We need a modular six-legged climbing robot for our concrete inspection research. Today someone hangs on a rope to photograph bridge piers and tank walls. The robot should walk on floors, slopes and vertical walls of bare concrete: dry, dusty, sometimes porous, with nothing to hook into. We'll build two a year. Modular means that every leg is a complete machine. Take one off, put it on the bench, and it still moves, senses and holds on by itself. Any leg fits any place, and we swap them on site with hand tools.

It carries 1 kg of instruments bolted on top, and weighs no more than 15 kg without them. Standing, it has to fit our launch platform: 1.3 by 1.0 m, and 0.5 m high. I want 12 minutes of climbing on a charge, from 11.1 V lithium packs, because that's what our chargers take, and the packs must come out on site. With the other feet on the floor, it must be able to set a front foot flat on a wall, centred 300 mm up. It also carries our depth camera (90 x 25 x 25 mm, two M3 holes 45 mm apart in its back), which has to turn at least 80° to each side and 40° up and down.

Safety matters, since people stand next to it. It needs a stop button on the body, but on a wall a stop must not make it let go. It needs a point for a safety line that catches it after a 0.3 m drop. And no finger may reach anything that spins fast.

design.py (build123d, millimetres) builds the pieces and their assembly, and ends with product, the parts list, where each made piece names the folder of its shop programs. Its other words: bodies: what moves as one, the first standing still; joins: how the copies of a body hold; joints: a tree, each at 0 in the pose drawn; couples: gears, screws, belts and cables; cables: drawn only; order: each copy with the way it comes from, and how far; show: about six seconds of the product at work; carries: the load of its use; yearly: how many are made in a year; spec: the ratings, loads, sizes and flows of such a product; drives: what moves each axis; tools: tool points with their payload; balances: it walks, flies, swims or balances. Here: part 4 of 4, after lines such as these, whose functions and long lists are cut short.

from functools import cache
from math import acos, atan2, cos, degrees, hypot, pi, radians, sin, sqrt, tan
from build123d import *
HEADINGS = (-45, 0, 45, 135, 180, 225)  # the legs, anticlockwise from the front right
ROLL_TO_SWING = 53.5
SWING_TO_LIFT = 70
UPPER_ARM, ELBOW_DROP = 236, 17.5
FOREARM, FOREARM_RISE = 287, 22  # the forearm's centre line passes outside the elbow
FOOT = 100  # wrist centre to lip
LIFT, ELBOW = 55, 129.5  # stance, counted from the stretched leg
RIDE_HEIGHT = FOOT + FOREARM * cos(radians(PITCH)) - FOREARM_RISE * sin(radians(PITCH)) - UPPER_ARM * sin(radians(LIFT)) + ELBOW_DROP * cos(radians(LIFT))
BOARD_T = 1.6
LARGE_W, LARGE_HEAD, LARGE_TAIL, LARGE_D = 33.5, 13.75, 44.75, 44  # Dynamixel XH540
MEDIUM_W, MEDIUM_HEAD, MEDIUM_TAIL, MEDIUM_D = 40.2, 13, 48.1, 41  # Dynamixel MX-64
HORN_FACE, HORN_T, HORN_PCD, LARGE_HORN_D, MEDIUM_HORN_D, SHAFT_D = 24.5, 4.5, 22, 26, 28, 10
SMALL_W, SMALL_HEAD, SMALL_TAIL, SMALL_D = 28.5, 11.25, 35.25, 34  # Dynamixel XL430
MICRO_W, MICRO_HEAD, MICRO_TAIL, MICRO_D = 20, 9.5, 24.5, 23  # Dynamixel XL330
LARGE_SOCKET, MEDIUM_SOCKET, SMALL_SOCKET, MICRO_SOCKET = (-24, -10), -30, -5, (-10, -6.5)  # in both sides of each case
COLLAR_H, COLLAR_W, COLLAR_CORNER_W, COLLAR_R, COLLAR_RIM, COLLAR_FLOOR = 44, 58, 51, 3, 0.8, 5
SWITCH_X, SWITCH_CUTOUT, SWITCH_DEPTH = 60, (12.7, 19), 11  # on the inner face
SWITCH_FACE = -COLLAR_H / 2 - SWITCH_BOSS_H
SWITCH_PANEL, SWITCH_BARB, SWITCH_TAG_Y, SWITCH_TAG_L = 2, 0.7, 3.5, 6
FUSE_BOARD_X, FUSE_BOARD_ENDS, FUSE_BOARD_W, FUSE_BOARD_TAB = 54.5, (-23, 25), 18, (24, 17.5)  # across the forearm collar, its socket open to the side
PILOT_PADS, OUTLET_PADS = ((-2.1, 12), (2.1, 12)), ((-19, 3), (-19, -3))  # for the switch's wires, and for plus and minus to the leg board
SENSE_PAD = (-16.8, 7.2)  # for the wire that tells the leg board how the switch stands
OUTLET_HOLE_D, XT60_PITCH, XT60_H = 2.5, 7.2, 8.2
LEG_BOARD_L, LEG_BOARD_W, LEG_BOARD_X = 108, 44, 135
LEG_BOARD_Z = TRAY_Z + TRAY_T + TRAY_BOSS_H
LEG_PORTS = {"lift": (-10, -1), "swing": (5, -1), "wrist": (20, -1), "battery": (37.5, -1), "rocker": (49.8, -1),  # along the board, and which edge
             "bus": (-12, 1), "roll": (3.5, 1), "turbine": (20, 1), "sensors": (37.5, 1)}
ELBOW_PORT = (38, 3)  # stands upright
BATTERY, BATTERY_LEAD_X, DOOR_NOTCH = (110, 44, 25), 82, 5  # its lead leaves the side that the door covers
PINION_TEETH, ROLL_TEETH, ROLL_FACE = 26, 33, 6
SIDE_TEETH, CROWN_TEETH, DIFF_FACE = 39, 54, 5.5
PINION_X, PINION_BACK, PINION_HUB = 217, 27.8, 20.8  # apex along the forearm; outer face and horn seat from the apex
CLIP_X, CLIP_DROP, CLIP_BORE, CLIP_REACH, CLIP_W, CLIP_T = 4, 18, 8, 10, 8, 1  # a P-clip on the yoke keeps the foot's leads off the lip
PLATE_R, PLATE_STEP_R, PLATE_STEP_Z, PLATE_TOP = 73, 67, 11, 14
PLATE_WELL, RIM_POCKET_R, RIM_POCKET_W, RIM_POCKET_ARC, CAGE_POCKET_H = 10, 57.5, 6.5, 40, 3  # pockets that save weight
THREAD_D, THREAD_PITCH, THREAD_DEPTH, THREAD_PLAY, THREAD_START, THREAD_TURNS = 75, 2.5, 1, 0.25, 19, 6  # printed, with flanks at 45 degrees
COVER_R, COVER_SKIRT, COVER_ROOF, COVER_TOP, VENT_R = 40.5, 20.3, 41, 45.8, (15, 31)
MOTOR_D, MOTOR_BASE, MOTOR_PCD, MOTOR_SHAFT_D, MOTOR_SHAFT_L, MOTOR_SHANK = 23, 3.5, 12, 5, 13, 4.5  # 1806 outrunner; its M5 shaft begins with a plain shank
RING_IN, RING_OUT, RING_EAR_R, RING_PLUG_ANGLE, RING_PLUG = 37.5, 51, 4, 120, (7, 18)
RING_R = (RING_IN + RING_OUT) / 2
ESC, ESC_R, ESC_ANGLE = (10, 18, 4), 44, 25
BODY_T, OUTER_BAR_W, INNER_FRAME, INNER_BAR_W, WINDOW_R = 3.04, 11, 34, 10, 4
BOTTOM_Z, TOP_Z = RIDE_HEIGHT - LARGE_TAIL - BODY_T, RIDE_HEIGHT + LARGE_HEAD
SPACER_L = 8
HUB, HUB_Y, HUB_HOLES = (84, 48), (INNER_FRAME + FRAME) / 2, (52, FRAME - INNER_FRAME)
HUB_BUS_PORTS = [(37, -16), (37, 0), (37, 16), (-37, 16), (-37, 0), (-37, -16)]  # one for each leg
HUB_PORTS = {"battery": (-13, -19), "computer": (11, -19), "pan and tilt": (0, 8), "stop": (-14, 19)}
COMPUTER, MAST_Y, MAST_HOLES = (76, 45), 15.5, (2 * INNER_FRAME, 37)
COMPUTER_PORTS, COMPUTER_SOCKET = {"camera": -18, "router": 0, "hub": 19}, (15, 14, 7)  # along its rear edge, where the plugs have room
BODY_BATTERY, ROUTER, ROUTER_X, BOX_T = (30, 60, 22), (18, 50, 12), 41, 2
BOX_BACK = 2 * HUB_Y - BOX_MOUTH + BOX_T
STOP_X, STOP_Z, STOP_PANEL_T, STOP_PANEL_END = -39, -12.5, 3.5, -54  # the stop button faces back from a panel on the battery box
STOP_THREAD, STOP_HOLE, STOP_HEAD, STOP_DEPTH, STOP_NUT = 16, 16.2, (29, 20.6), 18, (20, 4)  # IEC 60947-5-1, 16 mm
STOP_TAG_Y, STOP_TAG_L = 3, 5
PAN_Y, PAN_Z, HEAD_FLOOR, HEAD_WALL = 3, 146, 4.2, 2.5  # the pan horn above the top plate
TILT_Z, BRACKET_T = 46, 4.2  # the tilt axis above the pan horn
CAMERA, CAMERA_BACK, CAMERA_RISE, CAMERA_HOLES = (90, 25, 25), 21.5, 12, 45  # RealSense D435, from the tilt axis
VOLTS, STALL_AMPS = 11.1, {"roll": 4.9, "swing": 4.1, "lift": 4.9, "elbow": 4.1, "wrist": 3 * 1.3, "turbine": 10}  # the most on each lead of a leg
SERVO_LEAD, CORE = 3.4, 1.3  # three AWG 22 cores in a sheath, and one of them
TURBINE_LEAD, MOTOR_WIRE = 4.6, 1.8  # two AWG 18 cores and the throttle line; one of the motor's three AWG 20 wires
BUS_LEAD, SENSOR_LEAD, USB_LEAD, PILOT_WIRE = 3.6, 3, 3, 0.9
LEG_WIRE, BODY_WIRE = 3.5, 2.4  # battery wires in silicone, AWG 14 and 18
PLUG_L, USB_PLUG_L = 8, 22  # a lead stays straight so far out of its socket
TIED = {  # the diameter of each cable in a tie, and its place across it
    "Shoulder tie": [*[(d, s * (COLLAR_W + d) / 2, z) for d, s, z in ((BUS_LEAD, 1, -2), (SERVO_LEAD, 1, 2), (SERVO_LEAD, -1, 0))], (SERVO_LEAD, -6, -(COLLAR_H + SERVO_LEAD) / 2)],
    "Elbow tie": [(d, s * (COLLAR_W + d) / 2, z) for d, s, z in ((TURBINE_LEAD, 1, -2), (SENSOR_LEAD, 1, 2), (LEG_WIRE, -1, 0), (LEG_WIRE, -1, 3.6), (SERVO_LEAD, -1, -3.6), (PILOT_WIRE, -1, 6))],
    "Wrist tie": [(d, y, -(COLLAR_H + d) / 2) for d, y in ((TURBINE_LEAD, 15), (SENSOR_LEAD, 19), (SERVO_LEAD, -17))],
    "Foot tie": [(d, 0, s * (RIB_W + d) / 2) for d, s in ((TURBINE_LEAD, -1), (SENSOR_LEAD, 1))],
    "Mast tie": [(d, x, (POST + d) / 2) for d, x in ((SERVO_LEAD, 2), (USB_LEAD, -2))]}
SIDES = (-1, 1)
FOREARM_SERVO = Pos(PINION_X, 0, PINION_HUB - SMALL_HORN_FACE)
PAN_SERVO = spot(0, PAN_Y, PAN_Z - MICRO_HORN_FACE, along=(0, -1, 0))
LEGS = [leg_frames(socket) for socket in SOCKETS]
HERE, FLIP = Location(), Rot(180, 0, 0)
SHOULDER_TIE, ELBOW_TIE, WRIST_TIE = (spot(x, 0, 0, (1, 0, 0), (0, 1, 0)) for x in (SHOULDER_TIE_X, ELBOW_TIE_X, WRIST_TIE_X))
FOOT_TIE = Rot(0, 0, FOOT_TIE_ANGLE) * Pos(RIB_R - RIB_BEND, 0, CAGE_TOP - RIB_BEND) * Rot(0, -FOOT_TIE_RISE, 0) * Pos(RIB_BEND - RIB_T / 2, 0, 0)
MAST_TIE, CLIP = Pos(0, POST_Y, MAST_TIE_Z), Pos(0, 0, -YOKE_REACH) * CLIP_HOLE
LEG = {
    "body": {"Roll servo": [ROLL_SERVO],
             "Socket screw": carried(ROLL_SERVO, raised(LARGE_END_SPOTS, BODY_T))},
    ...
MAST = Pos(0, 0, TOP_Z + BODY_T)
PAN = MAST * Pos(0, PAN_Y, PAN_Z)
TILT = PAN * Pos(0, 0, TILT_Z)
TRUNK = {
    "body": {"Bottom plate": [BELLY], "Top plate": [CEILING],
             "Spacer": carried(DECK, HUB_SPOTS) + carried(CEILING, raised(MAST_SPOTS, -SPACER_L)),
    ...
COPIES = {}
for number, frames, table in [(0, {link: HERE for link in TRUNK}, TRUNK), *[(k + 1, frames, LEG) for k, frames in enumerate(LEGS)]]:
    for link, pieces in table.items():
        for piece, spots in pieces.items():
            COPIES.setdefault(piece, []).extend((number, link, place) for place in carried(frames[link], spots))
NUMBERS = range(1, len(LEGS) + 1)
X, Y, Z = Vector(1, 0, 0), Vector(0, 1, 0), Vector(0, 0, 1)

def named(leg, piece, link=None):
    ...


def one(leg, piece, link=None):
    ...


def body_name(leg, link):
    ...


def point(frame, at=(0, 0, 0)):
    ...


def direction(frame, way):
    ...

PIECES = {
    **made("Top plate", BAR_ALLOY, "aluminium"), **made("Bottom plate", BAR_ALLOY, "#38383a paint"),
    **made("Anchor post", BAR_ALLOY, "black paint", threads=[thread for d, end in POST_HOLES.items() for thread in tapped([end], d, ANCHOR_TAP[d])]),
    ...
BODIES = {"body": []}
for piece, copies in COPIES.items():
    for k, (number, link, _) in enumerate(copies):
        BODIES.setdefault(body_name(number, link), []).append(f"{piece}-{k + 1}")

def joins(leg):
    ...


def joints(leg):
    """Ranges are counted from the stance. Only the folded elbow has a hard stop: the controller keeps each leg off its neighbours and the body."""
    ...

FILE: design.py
ROLL_RATIO, SPIN_RATIO = ROLL_TEETH / PINION_TEETH, CROWN_TEETH / SIDE_TEETH
# Walking on a floor stays within the lasting share. A step on a wall asks up to two thirds of stall, so it climbs in short spells,
# and each leg reads its servos' temperatures and calls the robot down before they shut off.
LASTING = 0.35  # of a servo's stall torque, an estimate


def couples(leg):
    """The wrist's servos turn more than once over its range. The encoders alone give its pitch, and leave two choices each for roll and spin.
    After a power cut the accelerometer on the sensor ring decides: only one choice puts gravity where it finds it. If two come close, the lifted cup is pitched, which winds up no lead."""
    return [{"follows": f"roll pinion {leg}", "drive": f"forearm roll {leg}", "ratio": -ROLL_RATIO, "between": [one(leg, "Roll pinion"), one(leg, "Wrist carrier")]},
            {"follows": f"pale gear {leg}", "drive": f"cup spin {leg}", "ratio": -SPIN_RATIO, "between": [one(leg, "Pale side gear"), one(leg, "Cup crown")]},
            {"follows": f"dark gear {leg}", "drive": f"cup spin {leg}", "ratio": SPIN_RATIO, "between": [one(leg, "Dark side gear"), one(leg, "Cup crown")]}]


def drive(joint, by, stall, rpm, **more):
    return {"joint": joint, "by": by, "rated": round(LASTING * stall, 3), "peak": round(stall, 3), "speed": round(6 * rpm), **more}


def drives(leg):
    unit = lambda name, k=0: [named(leg, f"{name} servo")[k], named(leg, f"{name} horn")[k]]
    return [drive(f"shoulder roll {leg}", unit("Roll"), 9.9, 39), drive(f"shoulder swing {leg}", unit("Swing"), 6.4, 63),
            drive(f"shoulder lift {leg}", unit("Lift"), 9.9, 39), drive(f"elbow {leg}", unit("Elbow"), 6.4, 63),
            drive(f"forearm roll {leg}", unit("Forearm"), 0.9 * 1.4 * ROLL_RATIO, 57 / ROLL_RATIO),
            # Both wrist servos drive both axes of the differential, so their torques add; each axis can name only one of them
            drive(f"wrist pitch {leg}", unit("Wrist"), 2 * 1.4, 57, **{"with": f"cup spin {leg}"}),
            drive(f"cup spin {leg}", unit("Wrist", 1), 0.9 * 2 * 1.4 * SPIN_RATIO, 57 / SPIN_RATIO, **{"with": f"wrist pitch {leg}"}),
            {"joint": f"turbine {leg}", "by": [one(leg, "Turbine stator"), one(leg, "Turbine rotor")], "rated": 0.018, "peak": 0.033, "speed": 6 * 25000}]


def put(copies, frame=None, way=None, travel=40):
    return {"put": copies, **({"from": direction(frame, way), "travel": travel} if way else {})}


def driven(leg, piece, link=None, travel=16, only=slice(None)):
    """Screws, nuts and inserts go in along their own axes: one step for each direction."""
    ways = {}
    for copy in named(leg, piece, link)[only]:
        place = COPIES[piece][int(copy.rpartition("-")[2]) - 1][2]
        ways.setdefault(tuple(round(v, 4) + 0.0 for v in direction(place, Z)), []).append(copy)
    return [{"put": copies, "from": list(way), "travel": travel} for way, copies in ways.items()]


def leg_order(leg):
    mount, upper, fore, foot = (LEGS[leg - 1][link] for link in ("hip", "upper arm", "forearm", "foot"))
    of = lambda *pieces, link=None: [copy for piece in pieces for copy in named(leg, piece, link)]
    nth = lambda k, *pieces: [named(leg, piece)[k] for piece in pieces]
    screw_in = lambda piece: driven(leg, piece)
    group = lambda name, *steps: {"group": f"{name} {leg}", "steps": list(steps)}
    whole = lambda name: [f"@{name} {leg}"]
    roll_rings, pivot_rings = ("Roll bearing outer ring", "Roll bearing inner ring"), ("Pivot bearing outer ring", "Pivot bearing inner ring")
    return [
        group("turbine", put(of("Motor cover")), put(of("Turbine stator", "Turbine rotor"), foot, -Z), *screw_in("Motor screw"), put(of("Impeller"), foot, -Z), *screw_in("Impeller nut")),
        group("cage", put(of("Cup cage")), *screw_in("Cage insert"), put(of("Leg coupling"), foot, Z), *screw_in("Coupling screw"), *screw_in("Coupling insert")),
        group("spin bearing", put(of("Bearing holder")), *screw_in("Holder insert"), put(of("Spin bearing outer ring", "Spin bearing inner ring"), foot, -Z)),
        group("yoke", put(of("Wrist yoke")), put(nth(0, *pivot_rings), foot, -Y, 15), put(nth(1, *pivot_rings), foot, Y, 15),  # pressed in with an anvil behind each arm
              put(whole("spin bearing"), foot, Z, 60), *screw_in("Holder screw"), put(of("Lead clip"), foot, Y), *screw_in("Clip screw")),
        group("foot", put(of("Cup plate")), *screw_in("Plate insert"), put(of("Turbine housing"), foot, Z), put(of("Sensor ring"), foot, -Z), *screw_in("Turbine screw"),
              put(of("Grit mesh"), foot, -Z), put(of("Sealing lip"), foot, -Z), put(of("Speed controller"), foot, Z), {**put(whole("turbine"), foot, Z), "lead": THREAD_PITCH, "at": point(foot)}, *screw_in("Lock screw"),
              put(whole("cage"), foot, Z, 50), *screw_in("Cage screw"),
              put(whole("yoke"), foot, Z), put(of("Cup crown"), foot, Z, 60), *screw_in("Crown screw")),
        group("carrier", put(of("Wrist carrier")), put(of("Roll spindle"), fore, -X), *screw_in("Spindle screw")),
        group("collar", put(of("Forearm collar")), *screw_in("Collar insert"), put(of("Fuse board"), fore, X), *screw_in("Fuse board screw"), put(of("Main switch"), fore, -Z)),
        group("forearm", put(of("Wrist housing")), put(nth(1, *roll_rings), fore, X), put(whole("carrier"), fore, X), put(of("Roll spacer"), fore, -X, 70), put(nth(0, *roll_rings), fore, -X, 70),
              put(of("Spindle cap"), fore, -X, 70), *driven(leg, "Cap screw", travel=70),
              put(of("Forearm servo", "Forearm horn"), fore, Z, 50), *screw_in("Forearm servo screw"), put(of("Roll pinion"), fore, Z), *screw_in("Pinion screw"),
              put(nth(0, "Wrist servo", "Wrist horn"), fore, -Y), put(nth(1, "Wrist servo", "Wrist horn"), fore, Y), *screw_in("Carrier screw"),
              put(of("Pale side gear"), fore, -Y), put(of("Dark side gear"), fore, Y), *driven(leg, "Pivot hub"), *screw_in("Gear screw"),
              put(of("Cradle bar") + of("Link bar", link="forearm"), fore, -X), *screw_in("Housing cross screw"),
              put(whole("collar"), fore, -X), *screw_in("Forearm bar screw"), put(of("Battery cradle"), fore, -Z), *driven(leg, "Cradle screw", only=slice(0, 1)),
              put(of("Elbow fork"), fore, -X), *screw_in("Elbow web screw"),
              put(whole("foot"), foot, -Z, 60), *screw_in("Pivot screw")),
        group("board", put(of("Board tray")), put(of("Leg board"), upper, Z), *screw_in("Board screw")),
        group("upper arm", put(of("Shoulder collar")), put(of("Link bar", link="upper arm"), upper, X), *screw_in("Upper arm bar screw"), put(whole("board"), upper, X, 150),
              put(of("Elbow collar"), upper, X), *screw_in("Collar cross screw"),
              put(of("Lift servo", "Lift horn"), upper, -X), *screw_in("Cheek screw"), put(nth(1, "Idler"), upper, Y, 15),
              put(of("Elbow servo", "Elbow horn"), upper, X), *screw_in("Lug screw"), put(nth(2, "Idler"), upper, Y, 15)),
        group("cross", put(nth(0, "Shoulder fork")), put(nth(1, "Shoulder fork"), mount, X), *screw_in("Fork bolt"), *screw_in("Fork nut")),
        group("leg", put(of("Roll servo", "Roll horn")), put(of("Shoulder adapter"), mount, X), *screw_in("Roll horn screw"),
              put(of("Swing servo", "Swing horn"), mount, X), *screw_in("Adapter screw"), put(nth(0, "Idler"), mount, -Z, 15),
              put(whole("cross"), mount, X), *screw_in("Swing fork screw"), put(whole("upper arm"), mount, X), *screw_in("Lift fork screw"),
              put(whole("forearm"), mount, X, 60), *screw_in("Elbow fork screw")),
    ]


def trunk_order():
    of = lambda *pieces: [copy for piece in pieces for copy in named(0, piece)]
    screw_in = lambda piece: driven(0, piece)
    socket_screws = lambda which: [step for leg in NUMBERS for step in driven(leg, "Socket screw", only=which)]
    return [
        {"group": "camera", "steps": [put(of("Camera bracket")), put(of("Depth camera"), HERE, -Y), *screw_in("Camera screw")]},
        {"group": "mast", "steps": [put(of("Mast")), put(of("Pan servo", "Pan horn"), HERE, Z), *screw_in("Pan servo screw"), put(of("Pan bracket"), HERE, Z), *screw_in("Pan horn screw"),
                                    put(of("Tilt servo", "Tilt horn"), HERE, X), *screw_in("Tilt servo screw"), put(["@camera"], HERE, X, 70), *screw_in("Tilt horn screw")]},
        {"group": "top deck", "steps": [put(of("Top plate")), put(["@mast"], HERE, Z), put(of("Spacer")[4:], HERE, -Z), *screw_in("Mast screw"), put(of("Computer"), HERE, -Z), *screw_in("Computer screw")]},
        {"group": "battery box", "steps": [put(of("Battery box")), *screw_in("Box insert"), put(of("Stop button"), HERE, Y), *screw_in("Stop button nut"), put(of("Router"), HERE, Z)]},
        {"group": "front skid", "steps": [put(of("Front skid")), *screw_in("Skid insert")]},
        put(of("Bottom plate")), put(of("Anchor post"), HERE, Z), *driven(0, "Anchor eye", travel=20), put(["@front skid"], HERE, -Z), *screw_in("Skid screw"),
        put(["@battery box"], HERE, -Z), put(of("Spacer")[:4], HERE, Z), *screw_in("Box screw"), put(of("Hub board"), HERE, Z), *screw_in("Hub screw"),
        *[put([f"@leg {leg}"], HERE, Z) for leg in NUMBERS], *socket_screws(slice(2, 4)), put(["@top deck"], HERE, Z, 60), *socket_screws(slice(0, 2)),
        put(of("Anchor lock washer"), HERE, Z), *screw_in("Anchor screw"),
        *[{"put": [f"{name}-{k + 1}" for k in range(len(COPIES[name]))], "in_place": "tied"} for name in TIED],  # once the cables are laid and plugged
        put(of("Body battery"), HERE, -Y, 70), put(of("Box door"), HERE, -Y), *screw_in("Box door screw"),
        *[step for leg in NUMBERS for fore in [LEGS[leg - 1]["forearm"]]
          for step in (put(named(leg, "Leg battery"), fore, Y, 50), put(named(leg, "Battery door"), fore, Y), *driven(leg, "Cradle screw", only=slice(1, 2)))],
    ]


def lead(leg, d, leaves, arrives, *stops):
    """A cable through (link, x, y, z) stops. Its ends point as given, in their own links; between them it runs as arcs would."""
    frames = [LEGS[leg - 1][link] if link in LEG else TRUNK_FRAMES[link] for link, *_ in stops]
    places = [Vector(point(frame, at)) for frame, (_, *at) in zip(frames, stops)]
    between = [((b - a) / (b - a).length ** 2 + (c - b) / (c - b).length ** 2).normalized() for a, b, c in zip(places, places[1:], places[2:])]
    ways = [direction(frames[0], leaves.normalized()), *[direction(HERE, way) for way in between], direction(frames[-1], arrives.normalized())]
    bodies = [body_name(leg, link) if link in LEG else link if link in TRUNK else "body" for link, *_ in stops]
    return {"d": d, "finish": "black rubber", "through": [[body, list(at), way] for body, at, way in zip(bodies, places, ways)]}


def flat(core):
    """A flat lead for tight bends: three cores side by side, which lie across the first bend."""
    ways = [Vector(way) for *_, way in core["through"]]
    sides = [ways[0].cross(ways[1]).normalized()]
    for way in ways[1:]:
        sides.append((sides[-1] - way * sides[-1].dot(way)).normalized())
    return [{**core, "through": [[body, point(HERE, Vector(at) + side * k * core["d"]), way] for (body, at, way), side in zip(core["through"], sides)]} for k in (-1, 0, 1)]


def along(link, *points):
    return [(link, *at) for at in points]


TRUNK_FRAMES = {"floor": HERE, "mast": MAST, "pan head": PAN, "camera": TILT}
BOARD_TOP, HUB_TOP = LEG_BOARD_Z + BOARD_T, BOTTOM_Z + BODY_T + SPACER_L + BOARD_T
BUS_WAYS = [[(34, 27, 178), (36, -13, 179), (55, -32, 171)], [(47, 43, 175), (59, 36, 171)], [(32, 83, 179), (35, 99, 173)],
            [(-43, 59, 177), (-59, 45, 180), (-88, 42, 167)], [(-37, 41, 179), (-43, -6, 179), (-53, -24, 171)], [(-35, 27, 178), (-31, -31, 178), (-35, -74, 169)]]

STOP_WAY = [(-38, 38, 126), (-29, 17, 130), (-22, 15, 148), (-24, 27, 167), (-22, 56, 172)]


def port(name, offset=0, height=3, proud=0):
    """From the mouth of a socket on the leg board to the back of its plug."""
    x, side = LEG_PORTS[name]
    return along("upper arm", *[(LEG_BOARD_X + x + offset, side * (LEG_BOARD_W / 2 + proud + out), BOARD_TOP + height) for out in (0, PLUG_L)])


def hub_port(x, y, offset=0):
    return "floor", x + offset, HUB_Y + y, HUB_TOP + 6


def computer_port(name, plug):
    """From the back of a plug to the mouth of its socket."""
    return along("floor", *[(COMPUTER_PORTS[name], MAST_Y + COMPUTER[1] / 2 + out, TOP_Z - SPACER_L - BOARD_T - COMPUTER_SOCKET[2] / 2) for out in (plug, 0)])


def on_foot(angle, *at):
    return "foot", *point(Rot(0, 0, angle), at)


def through_clip(d, side):
    return along("yoke", *[point(CLIP, (side * (CLIP_BORE - d - 0.2) / 2 - CLIP_REACH, s * (CLIP_W / 2 + 1), CLIP_T + CLIP_BORE / 2)) for s in SIDES])


def through_tie(name, k, way=1):
    """Two stops, either side of a tie, for its k-th cable."""
    link, frame, half = {"Shoulder tie": ("upper arm", SHOULDER_TIE, 4), "Elbow tie": ("upper arm", ELBOW_TIE, 2), "Wrist tie": ("forearm", WRIST_TIE, 4),
                         "Foot tie": ("foot", FOOT_TIE, 2), "Mast tie": ("mast", MAST_TIE, 4)}[name]
    return along(link, *[point(frame, (*TIED[name][k][1:], way * s * half)) for s in SIDES])


def leg_cables(leg):
    """Each has a loop of slack at every joint that it passes. The clip on the yoke parts the foot's slack in two:
    that for the forearm's roll stays above the gears, and that for half a turn of the cup is too short to get under the lip."""
    large_x, large_y, medium_y, small_y = LARGE_SOCKET[1] - HORN_FACE, LARGE_W / 2 - 4, MEDIUM_W / 2 - 6, SMALL_W / 2 - 5
    swing_x, elbow_z = ROLL_TO_SWING + MEDIUM_SOCKET, -ELBOW_DROP - MEDIUM_SOCKET
    small_x, small_z, esc_top = PINION_X + SMALL_SOCKET, FOREARM_SERVO.position.Z - SMALL_D / 2 + 3, PLATE_WELL + ESC[2]
    face, (plus, minus) = FUSE_BOARD_X + BOARD_T, OUTLET_PADS
    pack, socket, tag_z = BATTERY[1] / 2, face + XT60_H / 2, SWITCH_FACE + SWITCH_DEPTH + SWITCH_TAG_L
    outlet = lambda pad: along("forearm", (face + LEG_WIRE / 2, *pad), (face + LEG_WIRE / 2, 2 - COLLAR_W / 2, pad[1]))
    return [
        lead(leg, BUS_LEAD, Z, -Y, hub_port(*HUB_BUS_PORTS[leg - 1]), *along("floor", *BUS_WAYS[leg - 1]),
             *along("body", (-21, 39, -39), (1, 29, -66)), *along("hip", (22, 13, -75), (50, 3, -63), (68, 9, -45)),
             ("cross", -6, 21, -30), ("cross", 12, 36, -14), ("upper arm", 11, 45, 2), *through_tie("Shoulder tie", 0), ("upper arm", 109, 47, -3), *port("bus")[::-1]),
        lead(leg, SERVO_LEAD, Y, -Y, *port("roll"), *along("upper arm", (125, 48, -1), (100, 48, 2)), *through_tie("Shoulder tie", 1, -1), ("upper arm", 17, 44, 7),
             *along("cross", (9, 37, -9), (-10, 26, -28)), *along("hip", (64, 18, -52), (49, 17, -74), (22, 30, -88)),
             *along("body", (0, 44, -73), (-21, 39, -32), (large_x, large_y, LARGE_SOCKET[0]))),
        lead(leg, SERVO_LEAD, -Y, Z, *port("lift"), *along("upper arm", (115, -45, -13), (93, -28, -30)), *through_tie("Shoulder tie", 3, -1),
             *along("upper arm", (45, -3, -27), (-LARGE_SOCKET[0], -LARGE_SOCKET[1], -large_y))),
        lead(leg, SERVO_LEAD, -Y, Y, *port("swing"), *along("upper arm", (128, -47, -2), (100, -48, 0)), *through_tie("Shoulder tie", 2, -1), ("upper arm", 16, -44, 1),
             *along("cross", (16, -35, -20), (-5, -26, -44)), *along("hip", (57, -25, -54), (36, -33, -41), (27, -34, -16), (swing_x, -medium_y, 0))),
        lead(leg, SERVO_LEAD, Z, X, *along("upper arm", (LEG_BOARD_X + ELBOW_PORT[0], ELBOW_PORT[1], BOARD_TOP + 6), (203, 0, 16), (UPPER_ARM - medium_y, 0, elbow_z))),
        lead(leg, SERVO_LEAD, -Y, Y + 1.5 * Z, *port("wrist"), *along("upper arm", (169, -45, -6), (177, -45, -7)), *through_tie("Elbow tie", 4), ("upper arm", 227, -35, -18),
             *along("forearm", (12, -56, -23), (34, -59, -17), (73, -36, -23)), *through_tie("Wrist tie", 2), *along("forearm", (196, -17, -25), (204, -16, -24), (small_x, -small_y, small_z))),
        *flat(lead(leg, CORE, Y - Z, X + Z, *along("forearm", (small_x, small_y, small_z), (212, 14, -21), (215, 7, -43), (231, 4, -70)),
             *along("carrier", (-45, 23, -61), (-42, 27, -29), (-32, 17, -23), (-17, 5, -21), (SMALL_SOCKET, 2, -small_y - 3)))),
        *flat(lead(leg, CORE, Z, -Z, *along("carrier", (SMALL_SOCKET + 4, 3, small_y + 2), (SMALL_SOCKET, 0, small_y + 7), (SMALL_SOCKET - 4, -3, small_y + 2)))),
        lead(leg, LEG_WIRE, Y, -Y, *along("forearm", (BATTERY_LEAD_X, pack, LEG_WIRE / 2), (87, 42, 3), (70, 65, 4), (56, 41, 4), (socket, FUSE_BOARD_ENDS[1], XT60_PITCH / 2))),
        lead(leg, LEG_WIRE, Y, -Y, *along("forearm", (BATTERY_LEAD_X, pack, -LEG_WIRE / 2), (87, 42, -3), (70, 65, -4), (56, 41, -4), (socket, FUSE_BOARD_ENDS[1], -XT60_PITCH / 2))),
        *[lead(leg, PILOT_WIRE, X, -Z, *along("forearm", (face, *pad), (SWITCH_X + 2, s * SWITCH_TAG_Y, pad[1] - 5), (SWITCH_X + 1, s * SWITCH_TAG_Y, tag_z))) for s, pad in zip(SIDES, PILOT_PADS)],
        lead(leg, PILOT_WIRE, X, Y, *along("forearm", (face, *SENSE_PAD), (62, -17, 4), (59.5, -22, 0), (58, -30, 0), (50, -49, 0), (14, -59, -7), (-8, -50, -25)), ("upper arm", 233, -45, 0),
             *through_tie("Elbow tie", 5, -1), *along("upper arm", (196, -30, 3), (188, -29, -3)), port("rocker", height=2)[0]),
        lead(leg, LEG_WIRE, -Y, Y, *outlet(plus), *along("forearm", (50, -46, 3), (14, -56, -4), (-6, -47, -23)), ("upper arm", 233, -42, -3), *through_tie("Elbow tie", 3, -1),
             *along("upper arm", (188, -38, 3), (178, -37, 1)), port("battery", -XT60_PITCH / 2, XT60_H / 2)[0]),
        lead(leg, LEG_WIRE, -Y, Y, *outlet(minus), *along("forearm", (47, -45, -2), (15, -51, -12), (2, -47, -24)), ("upper arm", 224, -38, -4), *through_tie("Elbow tie", 2, -1),
             *along("upper arm", (193, -35, -1), (185, -34, -2)), port("battery", XT60_PITCH / 2, XT60_H / 2)[0]),
        lead(leg, TURBINE_LEAD, Y, Vector(direction(Rot(0, 0, ESC_ANGLE), -3 * Y - Z)), port("turbine", proud=6)[0], *along("upper arm", (174, 45, -4), (182, 44, -4)),
             *through_tie("Elbow tie", 0), ("upper arm", 230, 41, -13), *along("forearm", (8, 52, -20), (40, 59, -19), (80, 32, -28)),
             *through_tie("Wrist tie", 0), *along("forearm", (216, 19, -52), (226, 41, -74), (234, 79, -53)), ("yoke", -24, 72, 23), *through_clip(TURBINE_LEAD, -1),
             *along("foot", (-11, 65, 57), (-36, 83, 52), (-41, 57, 78), (-25, 52, 79), (7, 52, 59)), *through_tie("Foot tie", 0, -1),
             *along("foot", (10, 64, 33), (14, 62, 27), (34, 37, 20)), on_foot(ESC_ANGLE, ESC_R + 2, 5, esc_top + 1.5)),
        *flat(lead(leg, MOTOR_WIRE, Z, -3 * X - Z, on_foot(ESC_ANGLE, ESC_R, -7, esc_top), *along("foot", (44, 9, 39), (37, 5, 52), (26, 1, 54), (18, 0, 45), (MOTOR_D / 2, 0, COVER_ROOF - 2)))),
        lead(leg, SENSOR_LEAD, Y, -Z, *port("sensors"), *along("upper arm", (180, 40, -2), (187, 41, 0)), *through_tie("Elbow tie", 1), ("upper arm", 223, 36, -1),
             *along("forearm", (1, 44, -18), (40, 55, -12), (75, 36, -21)),
             *through_tie("Wrist tie", 1), *along("forearm", (211, 25, -55), (220, 49, -66), (228, 80, -48)), ("yoke", -14, 71, 30), *through_clip(SENSOR_LEAD, 1),
             *along("foot", (-2, 66, 57), (-48, 68, 46), (-56, 50, 56), (-38, 38, 61), (-30, 40, 61)), *through_tie("Foot tie", 1, -1),
             *along("foot", (-16, 54, 28), (-19, 48, 25)), on_foot(RING_PLUG_ANGLE, RING_R, 0, PLATE_TOP - 2)),
    ]


def trunk_cables():
    low, pack_end = BOTTOM_Z - 5, HUB_Y - BODY_BATTERY[1] / 2
    pan_y, pan_z, tilt_z, micro_y = PAN_Y - MICRO_SOCKET[0], PAN_SERVO.position.Z + MICRO_SOCKET[1], TILT_Z + MICRO_SOCKET[0], MICRO_W / 2 - 3
    return [
        lead(0, BODY_WIRE, -Y, -Z, *along("floor", (-2.5, pack_end, low), (-3, 3, 143), (-14, 21, 178)), hub_port(*HUB_PORTS["battery"], -2.5)),
        lead(0, BODY_WIRE, -Y, -Z, *along("floor", (2.5, pack_end, low), (2, 3, 143), (-9, 21, 178)), hub_port(*HUB_PORTS["battery"], 2.5)),
        *[lead(0, CORE, -Y, -Z, *along("floor", (STOP_X + s * STOP_TAG_Y, BOX_BACK - STOP_DEPTH - STOP_TAG_L, BOTTOM_Z + STOP_Z), *[(x + s, y, z) for x, y, z in STOP_WAY]),
               hub_port(*HUB_PORTS["stop"], 1.25 * s)) for s in SIDES],
        lead(0, BUS_LEAD, Z, -Y, hub_port(*HUB_PORTS["computer"]), *along("floor", (-10, 39, 180), (-13, 65, 177)), *computer_port("hub", PLUG_L)),
        lead(0, USB_LEAD, Y, -Y, *along("floor", (ROUTER_X, HUB_Y + ROUTER[1] / 2, low), (34, 99, 141), (6, 92, 176)), *computer_port("router", USB_PLUG_L)),
        lead(0, SERVO_LEAD, Z, -X, hub_port(*HUB_PORTS["pan and tilt"]), *along("mast", (4, 60, -16), (5, 59, 6), (4, 59, 37)), *through_tie("Mast tie", 0),
             *along("mast", (14, 49, 115), (28, 29, 126), (micro_y, pan_y, pan_z))),
        *flat(lead(0, CORE, -X, -Y, *along("mast", (-micro_y, pan_y, pan_z), (-20, 16, 130), (-25, 27, 149)), *along("pan head", (-14, 27, 26), (MICRO_SOCKET[1], micro_y, tilt_z)))),
        lead(0, USB_LEAD, Y, X, *computer_port("camera", USB_PLUG_L)[::-1], *along("mast", (-17, 84, -2), (-12, 80, 31), (-5, 58, 59)), *through_tie("Mast tie", 1),
             *along("mast", (-8, 58, 137), (-32, 40, 176)), *along("camera", (-62, 2, 3), (-62, -24, 8), (-CAMERA[0] / 2, -CAMERA_BACK - CAMERA[1] / 2, CAMERA_RISE - 3))),
    ]


# Rails of each leg. Its pack, 11.1 V 40 A, plugs into the fuse board beside it: XT60, 40 A fuse, and four transistors that the main switch turns on.
# Two AWG 14 wires cross the elbow to the leg board, which bears the 32 A of every motor stalled, and feeds
#   the servo rail, 11.1 V 22 A, through its cut-off. Each servo holds its own driver and absolute encoder, and all share one half-duplex line.
#     "roll" and "lift", 4.9 A at stall, "swing" and "elbow", 4.1 A: an AWG 22 lead and a 5 A fuse to each servo, so that no socket passes another's current;
#     "wrist", 3.9 A: a like lead and fuse to the forearm servo, and on to both wrist servos;
#   "turbine", 11.1 V 10 A: a 12 A fuse ahead of the cut-off, and an AWG 18 lead to the speed controller on the cup, so that the cup holds through a servo's fault;
#   3.3 V 2 A, behind a 1 A fuse, for the controller, and for "sensors": three of distance, one of pressure and an accelerometer, on I2C;
#   "bus", 18.7 V behind a 3 A fuse, with CAN and the permit line. A strong leg feeds it through a step-up that limits itself to 3.6 A from the pack, behind a 5 A fuse.
#     A weak one draws on it through a charger that holds 0.4 A and 12.3 V. The body and two weak legs take 2.7 A from one pack at 10.5 V; beyond the limit
#     the bus sags, other legs join in, and the chargers back off. It evens out the packs and feeds the body, but cannot carry a turbine: a low pack ends the climb.
#   "rocker": a third wire from the fuse board. The charger runs only while the main switch pulls it low, so a leg that is switched off is dead, bus or no bus.
# Rails of the body. Its pack or the bus feeds the hub, which carries the accelerometer and gives
#   5 V 3 A to the computer, with router and camera on its USB, and 5 V 3 A to the pan and tilt servos.
# Stop. The hub feeds the permit line through the closed contact of the stop button, and the computer pulls it down at the operator's word or when the console's heartbeat is lost.
#   That, a pressed button, a broken lead or a dead hub lets it fall. Pan and tilt are cut at once. No servo has a brake, so each leg's gates stop it in one of two ways:
#   on a floor, which its controller must signal, it lowers the body, and 3 s later its servo rail and its turbine's throttle are cut;
#   otherwise the servos' line is blocked at once: they halt and hold under power, the wrist keeps its count, and the turbine runs on.
#   A leg on the bench gets the permit signal from a plug with its own stop button.
#   The fall line is clipped into the anchor eye, which takes 940 N when the robot drops 0.3 m on it, a seventh of what breaks it sideways.
CABLES = [*[each for leg in NUMBERS for each in leg_cables(leg)], *trunk_cables()]


PAYLOAD = 1
GAIT = (3, 2, 1, 4, 5, 6)  # one foot at a time, from back to front, while five cups hold
WALK_REACH, STRIDE, STEP_HEIGHT = 200, 50, 40  # it walks with its feet drawn in: on five of them a lift servo then gives 2.8 N m, and 5.8 in the wide stance at rest
REACH_UP = {"shoulder roll 1": 35, "shoulder swing 1": -25, "shoulder lift 1": 5, "elbow 1": -105, "forearm roll 1": 90, "wrist pitch 1": -45, "cup spin 1": 180}


def foot_at(leg, ahead, height=0, reach=WALK_REACH):
    """Joint values that hold a cup level and unturned: `reach` out from its swing axis, then so far ahead and above the floor."""
    heading = radians(HEADINGS[leg - 1])
    out, aside = reach - ahead * sin(heading), -ahead * cos(heading)
    r, z = hypot(out, aside) - SWING_TO_LIFT, FOOT + height - RIDE_HEIGHT
    upper, fore = hypot(UPPER_ARM, ELBOW_DROP), hypot(FOREARM, FOREARM_RISE)
    bend, drop = acos((r**2 + z**2 - upper**2 - fore**2) / (2 * upper * fore)), atan2(ELBOW_DROP, UPPER_ARM)
    swing = degrees(atan2(aside, out))
    lift = degrees(atan2(z, r) + atan2(fore * sin(bend), upper + fore * cos(bend)) + drop) - LIFT
    elbow = degrees(bend + drop + atan2(FOREARM_RISE, FOREARM)) - ELBOW
    angles = {"shoulder swing": swing, "shoulder lift": lift, "elbow": elbow, "wrist pitch": lift - elbow, "cup spin": -swing}
    return {f"{name} {leg}": round(angle, 1) for name, angle in angles.items()}


def wave():
    """Each foot in turn lifts, and comes down in the walking stance, half a stride ahead. Then all six push the body on."""
    steps = [{"move": {**foot_at(leg, *place), **{f"turbine {other}": -720 * (k + 1) for other in GAIT if other != leg}}, "seconds": 0.25}
             for k, leg in enumerate(GAIT) for place in ((0, STEP_HEIGHT, WALK_REACH + STRIDE), (STRIDE / 2,))]
    push = {name: angle for leg in GAIT for name, angle in foot_at(leg, -STRIDE / 2).items()}
    return [*steps, {"move": {**push, "camera pan": -30, "camera tilt": 25}, "seconds": 0.5}]


FRONT_FOOT_UP = {**dict.fromkeys(REACH_UP, 0), **foot_at(1, 0, 2 * STEP_HEIGHT, WALK_REACH + STRIDE)}

product = {
    "name": "ROMERIN modular six-legged climbing robot with suction cups",
    "yearly": 2,
    "pieces": PIECES,
    "bodies": BODIES,
    "joins": [*[join for leg in NUMBERS for join in joins(leg)], ["Mast tie-1", "Mast-1", "tie"], *[[copy, "Battery box-1", "press"] for copy in named(0, "Box insert")], *[[copy, "Front skid-1", "press"] for copy in named(0, "Skid insert")]],
    "joints": [*[joint for leg in NUMBERS for joint in joints(leg)],
               {"name": "camera pan", "type": "hinge", "on": "body", "moves": "pan head", "at": point(PAN), "axis": [0, 0, 1], "range": [-90, 90]},
               {"name": "camera tilt", "type": "hinge", "on": "pan head", "moves": "camera", "at": point(TILT), "axis": [1, 0, 0], "range": [-45, 45]}],
    "couples": [couple for leg in NUMBERS for couple in couples(leg)],
    "drives": [*[each for leg in NUMBERS for each in drives(leg)],
               drive("camera pan", ["Pan servo-1", "Pan horn-1"], 0.52, 103), drive("camera tilt", ["Tilt servo-1", "Tilt horn-1"], 0.52, 103)],
    "balances": True,
    "tools": [{"on": "Top plate-1", "at": point(MAST, (0, -INNER_FRAME, 0)), "payload_kg": PAYLOAD}],
    "carries": [{"on": ["Top plate-1"], "newtons": 10 * PAYLOAD}],
    "cables": CABLES,
    "order": [*[each for leg in NUMBERS for each in leg_order(leg)], *trunk_order()],
    "show": [*wave(),
             {"move": FRONT_FOOT_UP, "seconds": 0.3},
             {"move": {**REACH_UP, "turbine 1": -7200, "camera pan": 45, "camera tilt": -20}, "seconds": 1.3},
             {"move": {**FRONT_FOOT_UP, "camera pan": 0, "camera tilt": 0}, "seconds": 1.1},
             {"move": foot_at(1, STRIDE / 2), "seconds": 0.3}],
    "spec": {"grams": 13400,
             "volts": VOLTS, "watts": 750, "run_hours": 0.2},  # an estimate for climbing: each leg takes 5 A for its turbine and 6 A for its servos from its own 2.6 Ah
}
